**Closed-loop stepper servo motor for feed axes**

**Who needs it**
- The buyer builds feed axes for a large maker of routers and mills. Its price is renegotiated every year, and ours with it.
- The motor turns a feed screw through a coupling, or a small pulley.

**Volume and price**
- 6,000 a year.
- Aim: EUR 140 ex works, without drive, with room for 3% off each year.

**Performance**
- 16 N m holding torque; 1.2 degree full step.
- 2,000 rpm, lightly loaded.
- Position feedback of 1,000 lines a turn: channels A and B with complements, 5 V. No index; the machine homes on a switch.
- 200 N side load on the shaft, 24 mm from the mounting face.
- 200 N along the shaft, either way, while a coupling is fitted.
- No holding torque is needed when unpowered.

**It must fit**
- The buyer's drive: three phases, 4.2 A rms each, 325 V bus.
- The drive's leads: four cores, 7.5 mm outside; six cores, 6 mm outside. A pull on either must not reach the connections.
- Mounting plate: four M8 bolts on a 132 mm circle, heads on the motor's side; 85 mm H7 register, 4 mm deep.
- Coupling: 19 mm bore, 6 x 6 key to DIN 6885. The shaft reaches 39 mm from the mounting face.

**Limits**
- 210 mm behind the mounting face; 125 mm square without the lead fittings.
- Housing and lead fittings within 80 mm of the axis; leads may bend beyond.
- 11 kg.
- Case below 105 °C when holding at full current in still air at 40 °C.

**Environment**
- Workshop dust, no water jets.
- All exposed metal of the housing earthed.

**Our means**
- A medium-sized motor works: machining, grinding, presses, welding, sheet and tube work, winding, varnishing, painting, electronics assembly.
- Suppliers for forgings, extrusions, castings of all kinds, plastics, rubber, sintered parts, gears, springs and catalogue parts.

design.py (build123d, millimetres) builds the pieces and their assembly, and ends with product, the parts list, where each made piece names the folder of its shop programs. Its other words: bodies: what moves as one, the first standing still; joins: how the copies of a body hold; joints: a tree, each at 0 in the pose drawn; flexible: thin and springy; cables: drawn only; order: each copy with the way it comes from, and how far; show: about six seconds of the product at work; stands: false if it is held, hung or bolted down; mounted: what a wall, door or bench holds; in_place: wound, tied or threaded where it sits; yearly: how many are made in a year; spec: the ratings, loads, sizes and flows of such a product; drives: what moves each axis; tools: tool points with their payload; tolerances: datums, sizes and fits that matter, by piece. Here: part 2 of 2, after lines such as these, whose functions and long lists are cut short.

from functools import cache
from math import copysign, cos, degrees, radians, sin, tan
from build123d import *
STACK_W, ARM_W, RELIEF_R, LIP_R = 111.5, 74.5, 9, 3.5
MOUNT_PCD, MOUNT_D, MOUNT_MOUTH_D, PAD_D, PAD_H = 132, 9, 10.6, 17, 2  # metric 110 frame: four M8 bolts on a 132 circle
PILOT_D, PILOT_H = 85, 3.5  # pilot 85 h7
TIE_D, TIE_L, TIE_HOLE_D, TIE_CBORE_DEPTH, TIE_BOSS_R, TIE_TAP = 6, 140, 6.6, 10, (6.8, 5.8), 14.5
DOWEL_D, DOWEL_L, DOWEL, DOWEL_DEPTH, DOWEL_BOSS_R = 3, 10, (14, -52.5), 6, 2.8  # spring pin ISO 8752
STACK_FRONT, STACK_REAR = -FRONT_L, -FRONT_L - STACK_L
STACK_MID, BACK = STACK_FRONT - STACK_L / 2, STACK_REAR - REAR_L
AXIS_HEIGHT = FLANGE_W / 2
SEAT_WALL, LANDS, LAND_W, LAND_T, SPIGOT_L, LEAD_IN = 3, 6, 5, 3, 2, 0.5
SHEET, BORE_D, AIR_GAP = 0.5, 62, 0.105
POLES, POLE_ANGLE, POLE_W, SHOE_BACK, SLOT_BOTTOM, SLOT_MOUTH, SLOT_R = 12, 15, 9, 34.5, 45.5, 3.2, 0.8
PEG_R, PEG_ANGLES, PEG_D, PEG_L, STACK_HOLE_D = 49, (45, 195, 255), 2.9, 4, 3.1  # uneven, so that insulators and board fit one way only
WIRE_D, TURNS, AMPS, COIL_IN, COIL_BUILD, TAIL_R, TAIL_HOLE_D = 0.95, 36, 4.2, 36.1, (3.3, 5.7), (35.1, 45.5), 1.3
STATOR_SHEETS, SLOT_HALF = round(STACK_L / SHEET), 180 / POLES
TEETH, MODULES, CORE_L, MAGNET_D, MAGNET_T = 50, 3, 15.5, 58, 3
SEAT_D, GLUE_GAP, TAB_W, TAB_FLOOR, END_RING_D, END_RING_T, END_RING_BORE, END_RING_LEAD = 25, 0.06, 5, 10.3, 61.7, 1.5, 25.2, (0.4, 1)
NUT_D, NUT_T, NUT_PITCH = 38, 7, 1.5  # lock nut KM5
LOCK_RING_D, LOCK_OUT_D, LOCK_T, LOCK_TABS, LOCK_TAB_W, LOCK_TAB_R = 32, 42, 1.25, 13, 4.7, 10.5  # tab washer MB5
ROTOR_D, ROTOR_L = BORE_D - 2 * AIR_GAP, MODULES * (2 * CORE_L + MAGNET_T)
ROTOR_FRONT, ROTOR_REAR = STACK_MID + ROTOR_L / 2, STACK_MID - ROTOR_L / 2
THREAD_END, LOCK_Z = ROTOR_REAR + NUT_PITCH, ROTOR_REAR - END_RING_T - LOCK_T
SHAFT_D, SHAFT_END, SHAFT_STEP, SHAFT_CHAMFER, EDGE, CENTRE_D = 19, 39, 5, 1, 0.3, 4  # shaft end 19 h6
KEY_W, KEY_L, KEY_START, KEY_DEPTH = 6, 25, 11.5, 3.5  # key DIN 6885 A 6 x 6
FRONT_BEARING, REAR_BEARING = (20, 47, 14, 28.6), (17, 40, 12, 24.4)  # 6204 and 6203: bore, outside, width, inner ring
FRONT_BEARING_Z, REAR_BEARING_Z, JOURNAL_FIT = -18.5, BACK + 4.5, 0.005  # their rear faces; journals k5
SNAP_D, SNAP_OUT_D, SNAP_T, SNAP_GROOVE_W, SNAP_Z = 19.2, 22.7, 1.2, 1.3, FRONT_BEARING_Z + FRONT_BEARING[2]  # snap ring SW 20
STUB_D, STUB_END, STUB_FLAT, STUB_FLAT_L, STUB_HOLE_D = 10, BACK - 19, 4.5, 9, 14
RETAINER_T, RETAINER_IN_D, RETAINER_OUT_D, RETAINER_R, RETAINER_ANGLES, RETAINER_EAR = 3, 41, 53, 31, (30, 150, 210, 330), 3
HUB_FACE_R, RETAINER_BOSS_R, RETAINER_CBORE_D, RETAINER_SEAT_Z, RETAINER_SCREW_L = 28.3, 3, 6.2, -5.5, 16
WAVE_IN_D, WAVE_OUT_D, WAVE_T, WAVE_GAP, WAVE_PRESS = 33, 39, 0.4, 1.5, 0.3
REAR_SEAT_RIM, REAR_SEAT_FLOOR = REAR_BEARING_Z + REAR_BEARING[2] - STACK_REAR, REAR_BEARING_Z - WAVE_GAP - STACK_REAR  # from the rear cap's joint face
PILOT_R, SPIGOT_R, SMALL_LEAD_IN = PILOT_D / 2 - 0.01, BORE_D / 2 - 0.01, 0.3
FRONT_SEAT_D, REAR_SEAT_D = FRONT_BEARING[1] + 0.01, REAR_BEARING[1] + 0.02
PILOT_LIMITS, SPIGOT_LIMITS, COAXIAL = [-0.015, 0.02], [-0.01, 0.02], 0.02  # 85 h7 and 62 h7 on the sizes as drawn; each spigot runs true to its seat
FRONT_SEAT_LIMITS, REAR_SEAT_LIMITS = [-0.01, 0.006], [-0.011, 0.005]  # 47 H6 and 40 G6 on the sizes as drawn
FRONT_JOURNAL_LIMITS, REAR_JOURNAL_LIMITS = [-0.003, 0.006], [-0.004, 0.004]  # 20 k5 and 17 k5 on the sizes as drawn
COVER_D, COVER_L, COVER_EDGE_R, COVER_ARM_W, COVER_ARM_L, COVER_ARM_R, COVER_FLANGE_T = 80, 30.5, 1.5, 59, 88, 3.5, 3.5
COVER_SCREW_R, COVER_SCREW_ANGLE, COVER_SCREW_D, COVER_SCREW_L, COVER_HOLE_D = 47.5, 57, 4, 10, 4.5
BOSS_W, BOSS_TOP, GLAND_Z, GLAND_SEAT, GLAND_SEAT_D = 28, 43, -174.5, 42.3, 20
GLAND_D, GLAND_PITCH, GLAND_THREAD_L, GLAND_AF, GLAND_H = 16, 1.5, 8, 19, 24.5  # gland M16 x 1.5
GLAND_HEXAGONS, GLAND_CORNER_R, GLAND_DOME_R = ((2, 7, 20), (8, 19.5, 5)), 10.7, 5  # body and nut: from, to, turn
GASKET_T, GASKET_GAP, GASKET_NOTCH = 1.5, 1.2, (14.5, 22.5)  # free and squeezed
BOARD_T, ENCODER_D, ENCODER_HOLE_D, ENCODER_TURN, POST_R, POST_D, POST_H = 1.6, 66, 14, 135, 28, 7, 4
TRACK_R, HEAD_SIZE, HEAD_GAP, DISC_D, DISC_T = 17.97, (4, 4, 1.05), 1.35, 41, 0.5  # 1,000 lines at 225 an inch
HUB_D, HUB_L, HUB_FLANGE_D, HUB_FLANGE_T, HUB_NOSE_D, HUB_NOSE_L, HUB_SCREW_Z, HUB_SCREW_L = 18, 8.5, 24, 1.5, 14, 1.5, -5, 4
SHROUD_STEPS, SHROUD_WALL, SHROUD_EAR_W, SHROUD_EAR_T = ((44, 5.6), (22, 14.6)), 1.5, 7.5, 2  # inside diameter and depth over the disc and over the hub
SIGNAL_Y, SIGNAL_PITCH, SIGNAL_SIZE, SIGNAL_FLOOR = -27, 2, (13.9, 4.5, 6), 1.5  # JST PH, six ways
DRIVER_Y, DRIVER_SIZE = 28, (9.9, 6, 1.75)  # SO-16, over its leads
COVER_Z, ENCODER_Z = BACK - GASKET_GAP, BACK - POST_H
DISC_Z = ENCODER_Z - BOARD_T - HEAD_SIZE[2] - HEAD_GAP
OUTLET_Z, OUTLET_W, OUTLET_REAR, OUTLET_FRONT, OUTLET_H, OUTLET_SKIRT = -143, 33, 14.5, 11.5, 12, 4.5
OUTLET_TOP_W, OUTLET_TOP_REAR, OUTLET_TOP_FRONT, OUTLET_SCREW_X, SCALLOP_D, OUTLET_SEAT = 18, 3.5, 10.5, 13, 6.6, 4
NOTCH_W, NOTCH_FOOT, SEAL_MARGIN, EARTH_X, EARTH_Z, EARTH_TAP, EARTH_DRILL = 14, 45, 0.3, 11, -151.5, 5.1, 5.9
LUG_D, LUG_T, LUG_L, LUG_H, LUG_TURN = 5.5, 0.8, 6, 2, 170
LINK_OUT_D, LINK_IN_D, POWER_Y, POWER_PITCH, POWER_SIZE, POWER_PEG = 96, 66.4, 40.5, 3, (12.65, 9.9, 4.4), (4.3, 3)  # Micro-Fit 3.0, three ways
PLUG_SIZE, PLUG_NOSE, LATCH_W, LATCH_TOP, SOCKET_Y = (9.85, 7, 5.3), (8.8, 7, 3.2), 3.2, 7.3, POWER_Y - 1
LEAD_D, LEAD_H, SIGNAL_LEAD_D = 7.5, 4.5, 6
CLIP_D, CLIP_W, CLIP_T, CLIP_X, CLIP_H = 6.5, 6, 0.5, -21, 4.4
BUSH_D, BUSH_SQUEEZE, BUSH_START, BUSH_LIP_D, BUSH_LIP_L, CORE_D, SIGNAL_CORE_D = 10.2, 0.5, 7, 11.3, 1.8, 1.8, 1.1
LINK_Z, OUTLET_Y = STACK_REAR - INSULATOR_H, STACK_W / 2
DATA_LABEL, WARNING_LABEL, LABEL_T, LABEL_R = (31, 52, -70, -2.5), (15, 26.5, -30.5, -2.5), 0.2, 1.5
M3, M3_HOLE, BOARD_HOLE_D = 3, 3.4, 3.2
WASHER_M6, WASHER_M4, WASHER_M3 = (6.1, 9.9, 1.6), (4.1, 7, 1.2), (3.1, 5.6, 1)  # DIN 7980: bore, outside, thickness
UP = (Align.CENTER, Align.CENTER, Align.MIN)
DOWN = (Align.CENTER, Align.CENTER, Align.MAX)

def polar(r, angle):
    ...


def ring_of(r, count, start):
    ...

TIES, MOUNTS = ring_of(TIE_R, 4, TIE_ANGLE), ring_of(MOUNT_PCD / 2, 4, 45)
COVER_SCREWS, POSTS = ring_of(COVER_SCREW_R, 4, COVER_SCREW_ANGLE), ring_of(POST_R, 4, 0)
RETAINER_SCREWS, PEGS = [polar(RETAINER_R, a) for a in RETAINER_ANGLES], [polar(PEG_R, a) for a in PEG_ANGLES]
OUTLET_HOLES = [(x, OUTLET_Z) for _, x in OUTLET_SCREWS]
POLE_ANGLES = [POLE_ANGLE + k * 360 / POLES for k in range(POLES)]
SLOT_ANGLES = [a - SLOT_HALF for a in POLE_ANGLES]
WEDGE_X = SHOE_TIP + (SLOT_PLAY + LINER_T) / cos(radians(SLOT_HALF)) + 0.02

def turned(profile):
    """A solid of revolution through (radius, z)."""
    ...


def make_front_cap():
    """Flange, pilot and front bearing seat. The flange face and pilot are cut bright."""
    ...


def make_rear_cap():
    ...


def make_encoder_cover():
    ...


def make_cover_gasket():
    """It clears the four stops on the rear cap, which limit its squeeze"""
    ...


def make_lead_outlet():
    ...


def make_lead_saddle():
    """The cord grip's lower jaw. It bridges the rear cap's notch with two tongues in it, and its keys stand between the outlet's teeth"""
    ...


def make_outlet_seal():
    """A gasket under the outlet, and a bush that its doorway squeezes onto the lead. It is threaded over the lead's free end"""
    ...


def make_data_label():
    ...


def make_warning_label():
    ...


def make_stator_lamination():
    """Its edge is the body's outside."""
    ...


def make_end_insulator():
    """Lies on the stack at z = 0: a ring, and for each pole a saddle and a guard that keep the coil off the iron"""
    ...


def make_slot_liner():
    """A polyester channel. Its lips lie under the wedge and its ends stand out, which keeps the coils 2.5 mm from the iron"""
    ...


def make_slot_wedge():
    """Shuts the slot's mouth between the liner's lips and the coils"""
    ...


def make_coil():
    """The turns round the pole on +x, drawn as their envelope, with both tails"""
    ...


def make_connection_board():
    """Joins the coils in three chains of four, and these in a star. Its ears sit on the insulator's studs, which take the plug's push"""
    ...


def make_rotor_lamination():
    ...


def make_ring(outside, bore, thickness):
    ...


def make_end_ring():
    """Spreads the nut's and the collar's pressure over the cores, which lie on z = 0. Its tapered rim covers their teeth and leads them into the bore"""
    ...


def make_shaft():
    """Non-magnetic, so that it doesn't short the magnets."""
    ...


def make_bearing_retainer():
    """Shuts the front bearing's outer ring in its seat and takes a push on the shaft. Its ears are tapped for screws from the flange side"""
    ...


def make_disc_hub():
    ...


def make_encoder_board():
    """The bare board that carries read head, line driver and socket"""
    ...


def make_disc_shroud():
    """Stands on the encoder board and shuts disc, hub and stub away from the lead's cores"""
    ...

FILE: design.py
# ---------------------------------------------------------------- bought parts
def make_cap_screw(d, length, head_d, key):
    """ISO 4762"""
    with BuildPart() as screw:
        Cylinder(head_d / 2, d, align=UP)
        Cylinder(d / 2, length, align=DOWN)
        chamfer([screw.edges().sort_by(Axis.Z)[k] for k in (0, -1)], d / 10)
        with BuildSketch(Plane.XY.offset(d)):
            RegularPolygon(key / 2, 6, major_radius=False)
        extrude(amount=-0.55 * d, mode=Mode.SUBTRACT)
    return screw.part


def make_pan_screw(length):
    """ISO 7045 M3"""
    with BuildPart() as screw:
        Cylinder(2.8, 2.4, align=UP)
        fillet(screw.edges().sort_by(Axis.Z)[-1], 1.3)
        Cylinder(M3 / 2, length, align=DOWN)
        with BuildSketch(Plane.XY.offset(2.4)):
            Rectangle(2.8, 0.7)
            Rectangle(0.7, 2.8)
        extrude(amount=-1.4, mode=Mode.SUBTRACT)
    return screw.part


def make_set_screw():
    """ISO 4026 M3 x 4"""
    with BuildPart() as screw:
        Cylinder(M3 / 2, HUB_SCREW_L, align=DOWN)
        chamfer(screw.edges().sort_by(Axis.Z)[0], 0.36)
        with BuildSketch():
            RegularPolygon(0.75, 6, major_radius=False)
        extrude(amount=-1.5, mode=Mode.SUBTRACT)
    return screw.part


def make_spring_washer(bore, outside, thickness):
    with BuildPart() as washer:
        add(make_ring(outside, bore, thickness))
        Box(outside, 0.4, thickness, align=(Align.MIN, Align.CENTER, Align.MIN), mode=Mode.SUBTRACT)
    return washer.part


def make_dowel():
    """Springs against cap and stack, which it clocks and earths together. It is 3.3 across when free, and drawn 0.04 over its holes"""
    with BuildPart() as dowel:
        Cylinder(DOWEL_D / 2 + 0.02, DOWEL_L, align=UP)
        chamfer(dowel.edges().filter_by(GeomType.CIRCLE), 0.3)
        Cylinder(DOWEL_D / 2 - 0.6, DOWEL_L, align=UP, mode=Mode.SUBTRACT)
        Box(DOWEL_D, 0.2, DOWEL_L, align=(Align.MIN, Align.CENTER, Align.MIN), mode=Mode.SUBTRACT)
    return dowel.part


def make_key():
    """Tight in its P9 seat; drawn 0.01 wider than it"""
    with BuildPart() as key:
        with BuildSketch():
            SlotOverall(KEY_L, KEY_W + 0.01, rotation=90)
        extrude(amount=KEY_W)
        chamfer(key.edges().group_by(Axis.Z)[-1], 0.3)
    return key.part


def make_inner_ring(bore, outside, width, ring):
    with BuildPart() as inner:
        add(make_ring(ring, bore, width))
        with Locations((0, 0, width / 2)):
            Torus((bore + outside) / 4, 0.15 * (outside - bore) + 0.04, mode=Mode.SUBTRACT)
    return inner.part


def make_outer_ring(bore, outside, width, ring):
    """With its two shields, and its row of balls drawn as their track"""
    r, race, lip = outside / 2, (outside - (ring - bore)) / 2, ring / 2 + 0.1
    side = [(race, 0.8), (lip, 0.8), (lip, 0.3), (race, 0.3), (race, 0), (r, 0)]
    with BuildPart() as outer:
        add(turned([*side, *[(x, width - z) for x, z in reversed(side)]]))
        with Locations((0, 0, width / 2)):
            Torus((bore + outside) / 4, 0.15 * (outside - bore))
    return outer.part


def make_wave_washer():
    """Three waves, 2.8 high when free; drawn only a little higher than the gap that it presses in"""
    rise = (WAVE_GAP + WAVE_PRESS - WAVE_T) / 2
    rims = [Edge.make_spline([(*polar(d / 2, a), rise * (1 + cos(radians(3 * a)))) for a in range(0, 360, 10)], periodic=True) for d in (WAVE_IN_D, WAVE_OUT_D)]
    with BuildPart() as washer:
        add(Solid.extrude(Face.make_surface_from_curves(*rims), (0, 0, WAVE_T)))
    return washer.part


def make_lock_nut():
    with BuildPart() as nut:
        add(make_ring(NUT_D, SEAT_D, NUT_T))
        chamfer(nut.edges().filter_by(GeomType.CIRCLE).group_by(Axis.Z)[0].sort_by(SortBy.RADIUS)[-1], 2)
        with PolarLocations(NUT_D / 2, 4):
            Box(4, 5, NUT_T, align=UP, mode=Mode.SUBTRACT)
    return nut.part


def make_tab_washer():
    """Its inner tab lies in the shaft's groove; one outer tab is bent into a slot of the nut once that is tight"""
    slot = NUT_D / 2 - 1.8
    with BuildPart() as washer:
        with BuildSketch():
            Circle(LOCK_RING_D / 2)
            for k in range(LOCK_TABS):
                Rectangle(LOCK_OUT_D / 2 if k else slot, LOCK_TAB_W, rotation=k * 360 / LOCK_TABS, align=(Align.MIN, Align.CENTER))
            Circle(SEAT_D / 2 + 0.05, mode=Mode.SUBTRACT)
            with Locations((0, LOCK_TAB_R)):
                Rectangle(LOCK_TAB_W, LOCK_RING_D / 2 - LOCK_TAB_R - 1, align=(Align.CENTER, Align.MIN))
        extrude(amount=LOCK_T)
        with Locations((slot, 0, LOCK_T)):
            Box(LOCK_T, LOCK_TAB_W, LOCK_OUT_D / 2 - slot, align=(Align.MIN, Align.CENTER, Align.MAX))
    return washer.part


def make_cable_clip():
    """A band round the lead. Its two ends lie on z = 0 under a screw at the origin"""
    middle = (CLIP_X + OUTLET_SCREW_X, CLIP_H - GASKET_GAP - OUTLET_SEAT)
    with BuildPart() as clip:
        with BuildSketch():
            Circle(CLIP_W / 2)
            Rectangle(CLIP_W, -middle[0], align=(Align.CENTER, Align.MAX))
            Circle(BOARD_HOLE_D / 2, mode=Mode.SUBTRACT)
        extrude(amount=2 * CLIP_T)
        for d, mode in ((CLIP_D + 2 * CLIP_T, Mode.ADD), (CLIP_D, Mode.SUBTRACT)):
            with BuildSketch(Plane.YZ):
                with Locations(middle):
                    Circle(d / 2)
            extrude(amount=CLIP_W / 2, both=True, mode=mode)
    return clip.part


def make_gland():
    """Sealing washer, body and domed nut, on z = 0."""
    with BuildPart() as gland:
        Cylinder(GLAND_D / 2, GLAND_THREAD_L, align=DOWN)
        Cylinder(GLAND_AF / 2 - 0.2, GLAND_H, align=UP)
        fillet(gland.edges().sort_by(Axis.Z)[-1], GLAND_DOME_R)
        for z0, z1, turn in GLAND_HEXAGONS:
            with BuildPart() as hexagon:
                with BuildSketch(Plane.XY.offset(z0)):
                    RegularPolygon(GLAND_AF / 2, 6, major_radius=False, rotation=turn)
                extrude(amount=z1 - z0)
                add(turned([(0, z0), (GLAND_CORNER_R, z0), (GLAND_CORNER_R, z1 - 1.2), (GLAND_AF / 2 - 0.1, z1), (0, z1)]), mode=Mode.INTERSECT)
        Cylinder(SIGNAL_LEAD_D / 2, 2 * GLAND_H, mode=Mode.SUBTRACT)
    return gland.part


def make_block(size):
    with BuildPart() as block:
        Box(*size, align=UP)
    return block.part


def make_signal_socket():
    """Open toward +z, with the slot that keys the plug"""
    length, width, height = SIGNAL_SIZE
    with BuildPart() as socket:
        Box(length, width, height, align=UP)
        with Locations((0, 0, SIGNAL_FLOOR)):
            Box(length - 1.2, width - 1.2, height, align=UP, mode=Mode.SUBTRACT)
            with Locations((0, -width / 2)):
                Box(length - 5, 2, height, align=UP, mode=Mode.SUBTRACT)
    return socket.part


def make_signal_plug():
    length, width, height = SIGNAL_SIZE
    with BuildPart() as plug:
        Box(length - 1.18, width - 1.18, height + 0.5, align=UP)
        with Locations((0, 0.9 - width / 2)):
            Box(length - 5.2, 1.8, height + 0.5, align=UP)
    return plug.part


def make_power_socket():
    """Lies on the board, open toward +y, with the slot that keys the plug"""
    width, depth, height = POWER_SIZE
    with BuildPart() as socket:
        Box(width, depth, height, align=(Align.CENTER, Align.MIN, Align.MIN))
        with Locations((0, depth, height / 2)):
            Box(PLUG_NOSE[0] - 0.02, PLUG_NOSE[1], PLUG_NOSE[2] - 0.02, align=(Align.CENTER, Align.MAX, Align.CENTER), mode=Mode.SUBTRACT)
            Box(2, 4, height, align=UP, mode=Mode.SUBTRACT)
    return socket.part


def make_power_plug():
    """About the socket's origin, with its key and its latch's lever"""
    _, depth, height = POWER_SIZE
    with BuildPart() as plug:
        with Locations((0, depth, height / 2)):
            Box(*PLUG_NOSE, align=(Align.CENTER, Align.MAX, Align.CENTER))
            Box(*PLUG_SIZE, align=(Align.CENTER, Align.MIN, Align.CENTER))
            Box(1.8, 3.6, LATCH_TOP - height / 2, align=UP)
        with Locations((0, depth + PLUG_SIZE[1], LATCH_TOP)):
            Box(LATCH_W, 1.6 * PLUG_SIZE[1], 1, align=(Align.CENTER, Align.MAX, Align.MAX))
    return plug.part


def make_earth_lug():
    """Ring terminal with its barrel toward +y"""
    with BuildPart() as lug:
        with BuildSketch():
            Circle(LUG_D / 2)
            Rectangle(2.4, 4.5, align=(Align.CENTER, Align.MIN))
            Circle(1.6, mode=Mode.SUBTRACT)
        extrude(amount=LUG_T)
        with BuildSketch(Plane.XZ.offset(-LUG_L)):
            with Locations((0, LUG_H)):
                Circle(1.3)
        extrude(amount=2.5)
    return lug.part


# ---------------------------------------------------------------- places
MOTOR = Location((0, 0, AXIS_HEIGHT)) * Plane.YZ.location
BACKWARD, UPWARD = Rot(0, 180, 0), Rot(-90, 0, 0)


def at(z, xy=(0, 0), turn=0):
    return MOTOR * Location((*xy, z), (0, 0, turn))


def spot(x, y, z):
    """A point of the motor's frame in the product's."""
    return [z, x, y + AXIS_HEIGHT]


def on_top(x, height, z):
    return Location(spot(x, OUTLET_Y + height, z))


def in_outlet(x, y, z):
    """A point of the lead outlet's frame in the product's."""
    return spot(y, OUTLET_Y + GASKET_GAP + z, OUTLET_Z + x)


def on_board(x, y, height=0):
    """A place on the encoder board, which is turned so that its socket is near the gland."""
    return at(ENCODER_Z - BOARD_T - height, turn=ENCODER_TURN) * BACKWARD * Pos(x, y)


def on_side(label):
    return Location(spot(-STACK_W / 2, label[3], label[2]), (90, 0, 0))


def rotor_stack():
    """Each sheet's middle and whether it is turned over, and each magnet's rear face. Neighbouring magnets meet like pole to like pole."""
    sheets, magnets, z = [], [], ROTOR_FRONT
    for core in range(2 * MODULES):
        sheets += [(z - (k + 0.5) * SHEET, (core + 1) // 2 % 2) for k in range(round(CORE_L / SHEET))]
        z -= CORE_L + MAGNET_T * (core % 2 == 0)
        magnets += [z] * (core % 2 == 0)
    return sheets, magnets


ROTOR_SHEETS, MAGNETS = rotor_stack()
OUTLET_SEATS = [(x, GASKET_GAP + OUTLET_SEAT + 2 * CLIP_T * (x < 0), z) for x, z in OUTLET_HOLES]

if __name__ == "__main__":
    stator_sheet, rotor_sheet, insulator, liner, wedge, coil = make_stator_lamination(), make_rotor_lamination(), make_end_insulator(), make_slot_liner(), make_slot_wedge(), make_coil()
    magnet, end_ring, dowel = make_ring(MAGNET_D, SEAT_D + 0.1, MAGNET_T), make_end_ring(), make_dowel()
    tie_screw, tie_washer = make_cap_screw(TIE_D, TIE_L, 10, 5), make_spring_washer(*WASHER_M6)
    cover_screw, cover_washer = make_cap_screw(COVER_SCREW_D, COVER_SCREW_L, 7, 3), make_spring_washer(*WASHER_M4)
    screw_6, screw_8, screw_10, screw_12, retainer_screw = [make_pan_screw(length) for length in (6, 8, 10, 12, RETAINER_SCREW_L)]
    washer, on_washer = make_spring_washer(*WASHER_M3), Pos(0, 0, WASHER_M3[2])
    assembly = Compound(children=[
        at(0) * make_front_cap(),  # Front cap-1
        at(STACK_REAR) * make_rear_cap(),  # Rear cap-1
        *[at(STACK_FRONT - (k + 1) * SHEET) * stator_sheet for k in range(STATOR_SHEETS)],  # Stator lamination
        at(STACK_FRONT) * insulator,  # End insulator-1
        at(STACK_REAR, turn=2 * PEG_ANGLES[0] - 180) * BACKWARD * insulator,  # End insulator-2
        *[at(STACK_MID, turn=a) * liner for a in SLOT_ANGLES],  # Slot liner
        *[at(STACK_MID, turn=a) * Pos(WEDGE_X, 0, 0) * Rot(0, 90, 0) * wedge for a in SLOT_ANGLES],  # Slot wedge
        *[at(STACK_MID, turn=a) * coil for a in POLE_ANGLES],  # Coil
        at(LINK_Z) * BACKWARD * make_connection_board(),  # Connection board-1
        at(LINK_Z - BOARD_T, (0, SOCKET_Y)) * BACKWARD * make_power_socket(),  # Power socket-1
        at(LINK_Z - BOARD_T, (0, SOCKET_Y)) * BACKWARD * make_power_plug(),  # Power plug-1
        at(STACK_FRONT + DOWEL_DEPTH - DOWEL_L, DOWEL) * dowel,  # Dowel-1
        at(STACK_REAR - DOWEL_DEPTH, DOWEL) * dowel,  # Dowel-2
        *[at(-TIE_CBORE_DEPTH, p) * tie_washer for p in TIES],  # Tie washer
        *[at(WASHER_M6[2] - TIE_CBORE_DEPTH, p) * tie_screw for p in TIES],  # Tie screw
        at(0) * make_shaft(),  # Shaft-1
        at(KEY_START + KEY_L / 2, (0, SHAFT_D / 2 - KEY_DEPTH)) * UPWARD * make_key(),  # Key-1
        *[at(z) * Rot(0, 180 * over, 0) * rotor_sheet for z, over in ROTOR_SHEETS],  # Rotor lamination
        *[at(z) * magnet for z in MAGNETS],  # Ring magnet
        at(ROTOR_FRONT) * end_ring,  # End ring-1
        at(ROTOR_REAR) * BACKWARD * end_ring,  # End ring-2
        at(LOCK_Z) * make_tab_washer(),  # Tab washer-1
        at(LOCK_Z - NUT_T) * make_lock_nut(),  # Rotor nut-1
        at(SNAP_Z) * make_spring_washer(SNAP_D, SNAP_OUT_D, SNAP_T),  # Snap ring-1
        at(FRONT_BEARING_Z) * make_inner_ring(*FRONT_BEARING),  # Front bearing inner-1
        at(FRONT_BEARING_Z) * make_outer_ring(*FRONT_BEARING),  # Front bearing outer-1
        at(REAR_BEARING_Z) * make_inner_ring(*REAR_BEARING),  # Rear bearing inner-1
        at(REAR_BEARING_Z) * make_outer_ring(*REAR_BEARING),  # Rear bearing outer-1
        at(FRONT_BEARING_Z - RETAINER_T) * make_bearing_retainer(),  # Bearing retainer-1
        *[at(RETAINER_SEAT_Z, p) * retainer_screw for p in RETAINER_SCREWS],  # Retainer screw
        at(REAR_BEARING_Z - WAVE_GAP - WAVE_PRESS / 2) * make_wave_washer(),  # Wave washer-1
        on_board(0, 0, -BOARD_T) * make_encoder_board(),  # Encoder board-1
        *[at(ENCODER_Z - BOARD_T, p) * BACKWARD * washer for p in POSTS[1::2]],  # Board washer
        *[at(ENCODER_Z - BOARD_T, p) * BACKWARD * on_washer * screw_8 for p in POSTS[1::2]],  # Board screw
        on_board(-TRACK_R, 0) * make_block(HEAD_SIZE),  # Read head-1
        on_board(0, DRIVER_Y) * make_block(DRIVER_SIZE),  # Line driver-1
        on_board(0, SIGNAL_Y) * make_signal_socket(),  # Signal socket-1
        on_board(0, SIGNAL_Y, SIGNAL_FLOOR) * make_signal_plug(),  # Signal plug-1
        at(ENCODER_Z - BOARD_T) * BACKWARD * make_disc_shroud(),  # Disc shroud-1
        *[at(ENCODER_Z - BOARD_T - SHROUD_EAR_T, p) * BACKWARD * washer for p in POSTS[::2]],  # Shroud washer
        *[at(ENCODER_Z - BOARD_T - SHROUD_EAR_T, p) * BACKWARD * on_washer * screw_10 for p in POSTS[::2]],  # Shroud screw
        at(DISC_Z - DISC_T) * make_ring(DISC_D, HUB_NOSE_D, DISC_T),  # Code disc-1
        at(DISC_Z - DISC_T) * make_disc_hub(),  # Disc hub-1
        at(DISC_Z - DISC_T + HUB_SCREW_Z, (0, STUB_FLAT + HUB_SCREW_L)) * UPWARD * make_set_screw(),  # Hub screw-1
        at(COVER_Z - (GASKET_T - GASKET_GAP) / 2) * make_cover_gasket(),  # Cover gasket-1
        at(COVER_Z) * make_encoder_cover(),  # Encoder cover-1
        *[at(COVER_Z - COVER_FLANGE_T, p) * BACKWARD * cover_washer for p in COVER_SCREWS],  # Cover washer
        *[at(COVER_Z - COVER_FLANGE_T - WASHER_M4[2], p) * BACKWARD * cover_screw for p in COVER_SCREWS],  # Cover screw
        at(GLAND_Z, (0, GLAND_SEAT)) * UPWARD * make_gland(),  # Gland-1
        on_top(0, GASKET_GAP, OUTLET_Z) * make_outlet_seal(),  # Outlet seal-1
        on_top(0, GASKET_GAP, OUTLET_Z) * make_lead_saddle(),  # Lead saddle-1
        on_top(0, GASKET_GAP, OUTLET_Z) * make_lead_outlet(),  # Lead outlet-1
        on_top(-OUTLET_SCREW_X, GASKET_GAP + OUTLET_SEAT, OUTLET_Z) * make_cable_clip(),  # Cable clip-1
        *[on_top(*seat) * washer for seat in OUTLET_SEATS],  # Outlet washer
        *[on_top(*seat) * on_washer * screw_12 for seat in OUTLET_SEATS],  # Outlet screw
        on_top(EARTH_X, 0, EARTH_Z) * Rot(0, 0, LUG_TURN) * make_earth_lug(),  # Earth lug-1
        on_top(EARTH_X, LUG_T, EARTH_Z) * washer,  # Earth washer-1
        on_top(EARTH_X, LUG_T, EARTH_Z) * on_washer * screw_6,  # Earth screw-1
        on_side(DATA_LABEL) * make_data_label(),  # Data label-1
        on_side(WARNING_LABEL) * make_warning_label(),  # Warning label-1
    ])


def copies(piece, count):
    return [f"{piece}-{k}" for k in range(1, count + 1)]


def put(names, way, travel):
    return {"put": names if isinstance(names, list) else [names], "from": way, "travel": travel}


def lead(d, finish, *points):
    return {"d": d, "finish": finish, "through": [["stator", list(p), list(way)] for p, way in points]}


def thread(male, d, pitch, start, end):
    return {"male": male, "d": d, "pitch": pitch, "from": list(start), "to": list(end)}


def fit(d, z, size, **more):
    return {"at": [0, 0, z], "d": d, "size": size, **more}


FRONT, REAR, ABOVE, BELOW, NEAR = [1, 0, 0], [-1, 0, 0], [0, 0, 1], [0, 0, -1], [0, -1, 0]
STATOR, ROTOR = copies("Stator lamination", STATOR_SHEETS), copies("Rotor lamination", len(ROTOR_SHEETS))
COILS, LINERS, WEDGES = copies("Coil", POLES), copies("Slot liner", POLES), copies("Slot wedge", POLES)
PER_CORE = len(ROTOR) // (2 * MODULES)
ROTOR_ORDER = [name for core in range(2 * MODULES) for name in ROTOR[core * PER_CORE:(core + 1) * PER_CORE] + [f"Ring magnet-{core // 2 + 1}"] * (core % 2 == 0)]
LEAD_Z, PLUG_Z, PLUG_TOP = AXIS_HEIGHT + OUTLET_Y + GASKET_GAP + LEAD_H, LINK_Z - BOARD_T - POWER_SIZE[2] / 2, SOCKET_Y + POWER_SIZE[1] + PLUG_SIZE[1]
LUG_WAY = polar(1, 90 + LUG_TURN)
JACKET_END, GLAND_FOOT = OUTLET_Z - 0.5, GLAND_SEAT - GLAND_THREAD_L - 1

# Rails, both from the drive in its cabinet, which also holds the power stage and the stop circuit:
#   U, V, W: 325 V bus, chopped to sine currents of 4.2 A rms (5.9 A peak); motor lead 4 x 0.75 mm2, power plug, connection board, four coils a phase, star point.
#   Earth: the lead's fourth core, ring lug and a screw of its own in the rear cap; from there by the dowels and the interlocks to every sheet and the front cap.
#     This core lies in a loop, so that it is the last to come tight.
#   +5 V, 0.1 A: encoder lead 6 x 0.14 mm2, signal plug, encoder board; read head and RS-422 driver send A+, A-, B+, B- back along it.
#     Its cores lie behind the disc shroud, with the slack to plug them in while the cover is off.
# Fuses and the over-current trip are the drive's. The outlet's cord grip and the gland take the pull on the leads, and the clip holds the motor lead's loop.
# The encoder lead goes on to the drive, but is drawn only as far as the gland's mouth
CABLES = [
    lead(LEAD_D, "black rubber", ((JACKET_END, 0, LEAD_Z), FRONT), ((-130, 0, LEAD_Z), FRONT), ((-116, 5, 117.3), (1, 0.6, 0.03)), ((-100, 10, 118), (1, -0.1, 0)), ((-83, -8, 118), NEAR),
         ((-102, -26, 116.6), (-1, 0, -0.03)), *[(spot(CLIP_X, OUTLET_Y + CLIP_H, OUTLET_Z + k * CLIP_W / 2), REAR) for k in (1, -1)],
         ((-157, -19.5, 120), (-1, 0.6, 0.3)), ((-161.5, -8, 121), (0, 1, 0.05)), ((-159, 14, 121.5), (0.3, 1, -0.05)),
         ((-143, 45, 116.5), (0.3, 1, -0.3)), ((-138, 66, 88), BELOW), ((-138, 66, 28), BELOW), ((-138, 90, LEAD_D / 2), (0, 1, 0))),
    *[lead(CORE_D, f"{colour} plastic", (spot(k * POWER_PITCH, PLUG_TOP, PLUG_Z), ABOVE), ((JACKET_END, k * CORE_D, LEAD_Z + 0.8), FRONT)) for k, colour in ((1, "red"), (0, "black"), (-1, "white"))],
    lead(CORE_D, "green plastic", (spot(EARTH_X + LUG_L * LUG_WAY[1], OUTLET_Y + LUG_H, EARTH_Z + LUG_L * LUG_WAY[0]), (*LUG_WAY, 0)),
         (in_outlet(-10.5, -1.5, 1.2), NEAR), (in_outlet(-6, -6.5, 2), FRONT), ((JACKET_END, -0.5, LEAD_Z - 1.3), (0.6, 1, 0.1))),
    lead(SIGNAL_LEAD_D, "black rubber", (spot(0, GLAND_SEAT + GLAND_H + 0.5, GLAND_Z), BELOW), (spot(0, GLAND_FOOT, GLAND_Z), BELOW)),
    *[lead(SIGNAL_CORE_D, f"{colour} plastic", (spot(x, GLAND_FOOT, GLAND_Z + z), BELOW),
           (spot(-3, 9 - 1.2 * k, BACK - 24.5), (-0.2, 0.3, -1)), (spot(10, -2 - 1.2 * k, BACK - 24.5), (0, 1, 0.2)),
           (on_board((k - 2.5) * SIGNAL_PITCH, SIGNAL_Y, SIGNAL_FLOOR + SIGNAL_SIZE[2] + 0.5).position, FRONT))
      for k, (colour, (x, z)) in enumerate(zip(("black", "red", "yellow", "green", "blue", "white"), ring_of(1.6, 6, 0)))],
]

product = {
    "name": "JMC 110J12160EC-1000 closed-loop stepper servo motor",
    "yearly": 6000,
    "pieces": {
        "Front cap": {"folder": "front_cap", "material": "aluminium A380", "finish": "black paint"},
        "Rear cap": {"folder": "rear_cap", "material": "aluminium A380", "finish": "black paint"},
        "Encoder cover": {"folder": "encoder_cover", "material": "aluminium A380", "finish": "black paint"},
        # The strip for both stacks is bought with an insulating varnish that bonds the sheets
        "Stator lamination": {"folder": "stator_lamination", "material": "electrical steel M400-50A", "finish": "black paint"},
        "Rotor lamination": {"folder": "rotor_lamination", "material": "electrical steel M400-50A", "finish": "steel"},
        "End insulator": {"folder": "end_insulator", "material": "PA6-GF30 V0", "finish": "white plastic"},
        "Slot liner": {"folder": "slot_liner", "material": "PET", "finish": "white plastic"},
        "Slot wedge": {"folder": "slot_wedge", "material": "PET", "finish": "white plastic"},
        "Connection board": {"folder": "connection_board", "material": "FR4", "finish": "green plastic"},
        "Shaft": {"folder": "shaft", "material": "stainless steel 303", "finish": "stainless steel"},
        "End ring": {"folder": "end_ring", "material": "aluminium 5052-H32", "finish": "aluminium"},
        "Bearing retainer": {"folder": "bearing_retainer", "material": "steel DC01", "finish": "zinc steel"},
        "Disc hub": {"folder": "disc_hub", "material": "aluminium 6061-T6", "finish": "aluminium"},
        "Encoder board": {"folder": "encoder_board", "material": "FR4", "finish": "green plastic"},
        "Cover gasket": {"folder": "cover_gasket", "material": "rubber NBR", "finish": "black rubber"},
        "Lead outlet": {"folder": "lead_outlet", "material": "PA6-GF30 V0", "finish": "black plastic"},
        "Lead saddle": {"folder": "lead_saddle", "material": "PA6-GF30 V0", "finish": "black plastic"},
        "Disc shroud": {"folder": "disc_shroud", "material": "PA6-GF30 V0", "finish": "black plastic"},
        "Outlet seal": {"folder": "outlet_seal", "material": "rubber NBR", "finish": "black rubber"},
        "Data label": {"folder": "data_label", "material": "PET", "finish": "white plastic"},
        "Warning label": {"folder": "warning_label", "material": "PET", "finish": "white plastic"},
        # Only the wire is bought: the maker winds it on the poles
        "Coil": {"bought": f"enamelled copper wire {WIRE_D} mm, class 180, {TURNS} turns for {AMPS} A", "material": "copper", "finish": "copper", "grams": 64},
        "Ring magnet": {"bought": f"NdFeB ring magnet N38SH {MAGNET_D} x {SEAT_D} x {MAGNET_T}, axial", "material": "steel", "finish": "nickel", "grams": 48},
        # Both bearings are shielded and greased for life. Their C3 clearance takes up the press fit and the growth of the hot stainless shaft
        "Front bearing inner": {"bought": "ball bearing 6204-2Z C3", "material": "steel", "finish": "steel"},
        "Front bearing outer": {"bought": "ball bearing 6204-2Z C3", "material": "steel", "finish": "steel"},
        "Rear bearing inner": {"bought": "ball bearing 6203-2Z C3", "material": "steel", "finish": "steel"},
        "Rear bearing outer": {"bought": "ball bearing 6203-2Z C3", "material": "steel", "finish": "steel"},
        "Wave washer": {"bought": f"wave washer {WAVE_IN_D} x {WAVE_OUT_D} x {WAVE_T}, 2.8 high, 45 N at {WAVE_GAP}", "material": "spring steel", "finish": "blackened steel", "flexible": True, "grams": 1.1},
        "Rotor nut": {"bought": "lock nut KM5, M25 x 1.5", "material": "steel", "finish": "blackened steel", "grams": 28, "threads": [thread(False, SEAT_D, NUT_PITCH, (0, 0, 0), (0, 0, NUT_T))]},
        "Tab washer": {"bought": "tab washer DIN 5406 MB5", "material": "steel", "finish": "steel", "grams": 6},
        "Snap ring": {"bought": "snap ring SW 20 for shafts", "material": "spring steel", "finish": "steel", "flexible": True, "grams": 1},
        "Key": {"bought": f"parallel key DIN 6885 A {KEY_W} x {KEY_W} x {KEY_L}", "material": "steel C45", "finish": "steel", "grams": 7},
        "Dowel": {"bought": f"slotted spring pin ISO 8752 {DOWEL_D} x {DOWEL_L}", "material": "spring steel", "finish": "steel", "grams": 0.35},
        "Tie screw": {"bought": f"ISO4762 M{TIE_D}x{TIE_L}", "finish": "blackened steel"},
        "Tie washer": {"bought": "spring washer DIN 7980 M6", "material": "spring steel", "finish": "blackened steel", "grams": 0.6},
        "Cover screw": {"bought": f"ISO4762 M{COVER_SCREW_D}x{COVER_SCREW_L}", "finish": "blackened steel"},
        "Cover washer": {"bought": "spring washer DIN 7980 M4", "material": "spring steel", "finish": "blackened steel", "grams": 0.2},
        "Retainer screw": {"bought": f"ISO7045 M3x{RETAINER_SCREW_L}", "finish": "blackened steel"},  # set with threadlocker
        "Board screw": {"bought": "ISO7045 M3x8"},
        "Shroud screw": {"bought": "ISO7045 M3x10"},
        "Outlet screw": {"bought": "ISO7045 M3x12", "finish": "blackened steel"},
        "Earth screw": {"bought": "ISO7045 M3x6"},
        **{f"{place} washer": {"bought": "spring washer DIN 7980 M3", "material": "spring steel", "finish": finish, "grams": 0.1}
           for place, finish in (("Board", "zinc steel"), ("Shroud", "zinc steel"), ("Earth", "zinc steel"), ("Outlet", "blackened steel"))},
        "Hub screw": {"bought": "ISO4026 M3x4"},  # set with threadlocker once the disc's gap is right
        "Earth lug": {"bought": "ring terminal M3, 0.75 mm2, protective earth", "material": "copper", "finish": "tin", "grams": 0.25},
        "Code disc": {"bought": f"reflective code disc, 1000 lines, {DISC_D} x {HUB_NOSE_D}", "material": "stainless steel 304", "finish": "chrome", "grams": 5},
        "Read head": {"bought": "reflective optical encoder sensor AEDR-9820, 225 lines an inch, 5 V, rated to 115 C", "material": "PC", "finish": "black plastic", "grams": 0.1},
        "Line driver": {"bought": "RS-422 line driver AM26C31Q, SO-16, 5 V, rated to 125 C", "material": "PC", "finish": "black plastic", "grams": 0.15},
        "Signal socket": {"bought": "socket JST B6B-PH-K, 6 ways, rated to 105 C", "material": "PA6", "finish": "white plastic", "grams": 0.4},
        "Signal plug": {"bought": "plug JST PHR-6, keyed, rated to 105 C", "material": "PA6", "finish": "white plastic", "grams": 0.4},
        "Power socket": {"bought": "socket Micro-Fit 3.0 43650-0300, 600 V 8.5 A", "material": "PA6", "finish": "black plastic", "grams": 0.7},
        "Power plug": {"bought": "plug Micro-Fit 3.0 43645-0300, keyed, 600 V 8.5 A", "material": "PA6", "finish": "black plastic", "grams": 0.9},
        "Gland": {"bought": "nylon cable gland M16 x 1.5 for 4 to 8 mm, with sealing washer", "material": "PA6", "finish": "black plastic", "grams": 8,
                  "threads": [thread(True, GLAND_D, GLAND_PITCH, (0, 0, 0), (0, 0, -GLAND_THREAD_L))]},

        "Cable clip": {"bought": f"steel P-clip {CLIP_D} mm, {CLIP_W} wide, for M3", "material": "steel", "finish": "zinc steel", "grams": 0.7},
    },
    "bodies": {
        "stator": ["Front cap-1"],
        "rotor": ["Shaft-1", "Key-1", *ROTOR, *copies("Ring magnet", MODULES), *copies("End ring", 2), "Tab washer-1", "Rotor nut-1", "Snap ring-1",
                  "Front bearing inner-1", "Rear bearing inner-1", "Disc hub-1", "Code disc-1", "Hub screw-1"],
    },
    "joins": [
        # The stator's sheets are pressed together by their interlocks in the die, metal to metal; their varnish then bonds the faces between
        *[[a, b, "glue"] for a, b in zip(STATOR, STATOR[1:])],
        # The end rings are bonded to the shaft with the cores, in heat-cured epoxy that fills their bores, so that their rims stay true as ground
        *[["Shaft-1", name, "glue"] for name in (*ROTOR_ORDER, *copies("End ring", 2))],
        # The winding's varnish bonds insulators, coils, liners, wedges and board
        ["End insulator-1", STATOR[0], "glue"], ["End insulator-2", STATOR[-1], "glue"], ["Connection board-1", "End insulator-2", "glue"],
        *[[name, other, "glue"] for name, *cell in zip(COILS, LINERS, WEDGES) for other in ("End insulator-1", "End insulator-2", *cell)],
        *[[name, "Connection board-1", "solder"] for name in COILS],
        ["Power socket-1", "Connection board-1", "solder"], ["Read head-1", "Encoder board-1", "solder"], ["Line driver-1", "Encoder board-1", "solder"], ["Signal socket-1", "Encoder board-1", "solder"],
        # The power plug is held by its latch and the signal plug by its friction lock
        ["Power plug-1", "Power socket-1", "press"], ["Signal plug-1", "Signal socket-1", "press"],
        ["Dowel-1", "Front cap-1", "press"], ["Dowel-1", STATOR[3], "press"], ["Dowel-2", "Rear cap-1", "press"], ["Dowel-2", STATOR[-4], "press"],
        ["Key-1", "Shaft-1", "press"], ["Front bearing inner-1", "Shaft-1", "press"], ["Rear bearing inner-1", "Shaft-1", "press"],
        ["Code disc-1", "Disc hub-1", "glue"],
        # Each label sticks to all the sheets under it
        *[[f"{name} label-1", STATOR[round((STACK_FRONT - label[2]) / SHEET)], "glue"] for name, label in (("Data", DATA_LABEL), ("Warning", WARNING_LABEL))],
    ],
    "joints": [{"name": "shaft", "type": "hinge", "on": "stator", "moves": "rotor", "at": spot(0, 0, 0), "axis": FRONT}],
    # 16 N m is the holding torque at 4.2 A rms a phase. The hot winding then loses about 70 W, and the case reaches 95 degrees C in still air at 40.
    # Torque falls with speed, and 2,000 rpm is reached only lightly loaded
    "drives": [{"joint": "shaft", "by": ["Coil-1", ROTOR[0]], "rated": 16, "peak": 16, "speed": 12000, "brake": False}],
    "tools": [{"on": "Shaft-1", "at": spot(0, 0, KEY_START + KEY_L / 2), "payload_kg": 20}],
    # Spigots, seats, the honed bore and the ground rotor keep the air gap open; pilot and shaft end fit the user's machine
    "tolerances": {
        "Front cap": {"features": [fit(2 * SPIGOT_R, STACK_FRONT - SPIGOT_L / 2, SPIGOT_LIMITS, position=COAXIAL), fit(2 * PILOT_R, PILOT_H / 2, PILOT_LIMITS),
                                   fit(FRONT_SEAT_D, FRONT_BEARING_Z + FRONT_BEARING[2] / 2, FRONT_SEAT_LIMITS)]},
        "Rear cap": {"features": [fit(2 * SPIGOT_R, SPIGOT_L / 2, SPIGOT_LIMITS, position=COAXIAL), fit(REAR_SEAT_D, REAR_SEAT_RIM - REAR_BEARING[2] / 2, REAR_SEAT_LIMITS)]},
        "Stator lamination": {"features": [fit(BORE_D, SHEET / 2, "H6")]},
        "Rotor lamination": {"features": [fit(ROTOR_D, 0, "h6")]},
        "End ring": {"features": [fit(END_RING_D, (END_RING_T - END_RING_LEAD[1]) / 2, "h7")]},
        "Shaft": {"features": [fit(SHAFT_D, KEY_START, "h6"), fit(FRONT_BEARING[0] + JOURNAL_FIT, FRONT_BEARING_Z + FRONT_BEARING[2] / 2, FRONT_JOURNAL_LIMITS),
                               fit(REAR_BEARING[0] + JOURNAL_FIT, REAR_BEARING_Z + REAR_BEARING[2] / 2, REAR_JOURNAL_LIMITS)]},
    },
    "cables": CABLES,
    "order": [
        # The rotor is also cured, ground, balanced and magnetised, and the wound stator varnished and honed, before they meet
        # The shaft stands on its output end in a nest. Cores and magnets are stacked against its collar, and its groove clocks each sheet
        put("Shaft-1", REAR, 10),
        *[put(name, REAR, ROTOR_FRONT - STUB_END + 5) for name in ("End ring-1", *ROTOR_ORDER)],
        put("End ring-2", REAR, 50), put("Tab washer-1", REAR, 50), put("Rotor nut-1", REAR, 50),
        # Both bearings are pressed on by their inner rings, with the shaft's far end on the anvil, the front one with its retainer behind it; the caps then slide over the outer rings
        put(["Rear bearing inner-1", "Rear bearing outer-1"], REAR, 40),
        put("Bearing retainer-1", FRONT, 65),
        put(["Front bearing inner-1", "Front bearing outer-1"], FRONT, 65),
        put("Snap ring-1", FRONT, 50),
        {"group": "front end", "steps": [put("Front cap-1", FRONT, 10), put("Dowel-1", REAR, 12)]},
        put("@front end", FRONT, 70),
        put(copies("Retainer screw", 4), FRONT, 30),
        {"group": "stator", "steps": [
            *[put(name, REAR, 2) for name in STATOR],
            put("End insulator-1", FRONT, 10), put("End insulator-2", REAR, 10),
            put(LINERS, REAR, 130),
            {"put": COILS, "in_place": "wound"},
            put(WEDGES, REAR, 130),
            {"group": "connections", "steps": [put("Connection board-1", REAR, 5), put("Power socket-1", REAR, 10)]},
            put("@connections", REAR, 10)]},
        # The shaft stands between centres, and the stator comes over it on a slide in line with them, so that the magnets can't pull it aside
        put("@stator", REAR, 175),
        # The plug is latched while the stator's end lies open
        put("Power plug-1", ABOVE, 20),
        {"group": "rear end", "steps": [put("Rear cap-1", REAR, 10), put("Dowel-2", FRONT, 12), put("Wave washer-1", FRONT, 25)]},
        put("@rear end", REAR, 50),
        put(copies("Tie washer", 4), FRONT, 15),
        put(copies("Tie screw", 4), FRONT, TIE_L + 15),
        put("Earth lug-1", ABOVE, 10), put("Earth washer-1", ABOVE, 10), put("Earth screw-1", ABOVE, 12),
        put("Lead saddle-1", ABOVE, 15), put("Outlet seal-1", ABOVE, 10), put("Lead outlet-1", ABOVE, 20), put("Cable clip-1", ABOVE, 15),
        put(copies("Outlet washer", 2), ABOVE, 15), put(copies("Outlet screw", 2), ABOVE, 22),
        {"group": "encoder", "steps": [put("Encoder board-1", REAR, 5), put(["Read head-1", "Line driver-1", "Signal socket-1"], REAR, 10)]},
        put("@encoder", REAR, 20),
        put(copies("Board washer", 2), REAR, 15), put(copies("Board screw", 2), REAR, 15),
        {"group": "disc", "steps": [put("Disc hub-1", REAR, 5), put("Code disc-1", FRONT, 5)]},
        put("@disc", REAR, 15),
        put("Hub screw-1", ABOVE, 10),
        put("Disc shroud-1", REAR, 20), put(copies("Shroud washer", 2), REAR, 20), put(copies("Shroud screw", 2), REAR, 25),
        # The gland is screwed into the cover, and the lead threaded through it, before the plug goes in
        {"group": "cover", "steps": [put("Encoder cover-1", REAR, 5), put("Gland-1", ABOVE, 15)]},
        put("Cover gasket-1", REAR, 25), put("Signal plug-1", REAR, 10), put("@cover", REAR, 35),
        put(copies("Cover washer", 4), REAR, 35), put(copies("Cover screw", 4), REAR, 45),
        put("Key-1", ABOVE, 10),
        put(["Data label-1", "Warning label-1"], NEAR, 10),
    ],
    "show": [{"move": {"shaft": 90}, "seconds": 0.6}, {"move": {"shaft": 180}, "seconds": 0.6}, {"move": {"shaft": 360}, "seconds": 0.8},
             {"move": {"shaft": 1080}, "seconds": 2, "steady": True}, {"move": {"shaft": 0}, "seconds": 2}],
    "stands": False,
    "mounted": ["Front cap-1"],
    "spec": {"grams": 9500, "volts": 325, "mates": [["Front cap-1", f"PCD {MOUNT_PCD}"]],
             "loads": [{"joint": "shaft", "newton_metres": 16}, {"on": "Shaft-1", "newtons": 200, "way": BELOW, "at": spot(0, 0, KEY_START + KEY_L / 2)}]},
}
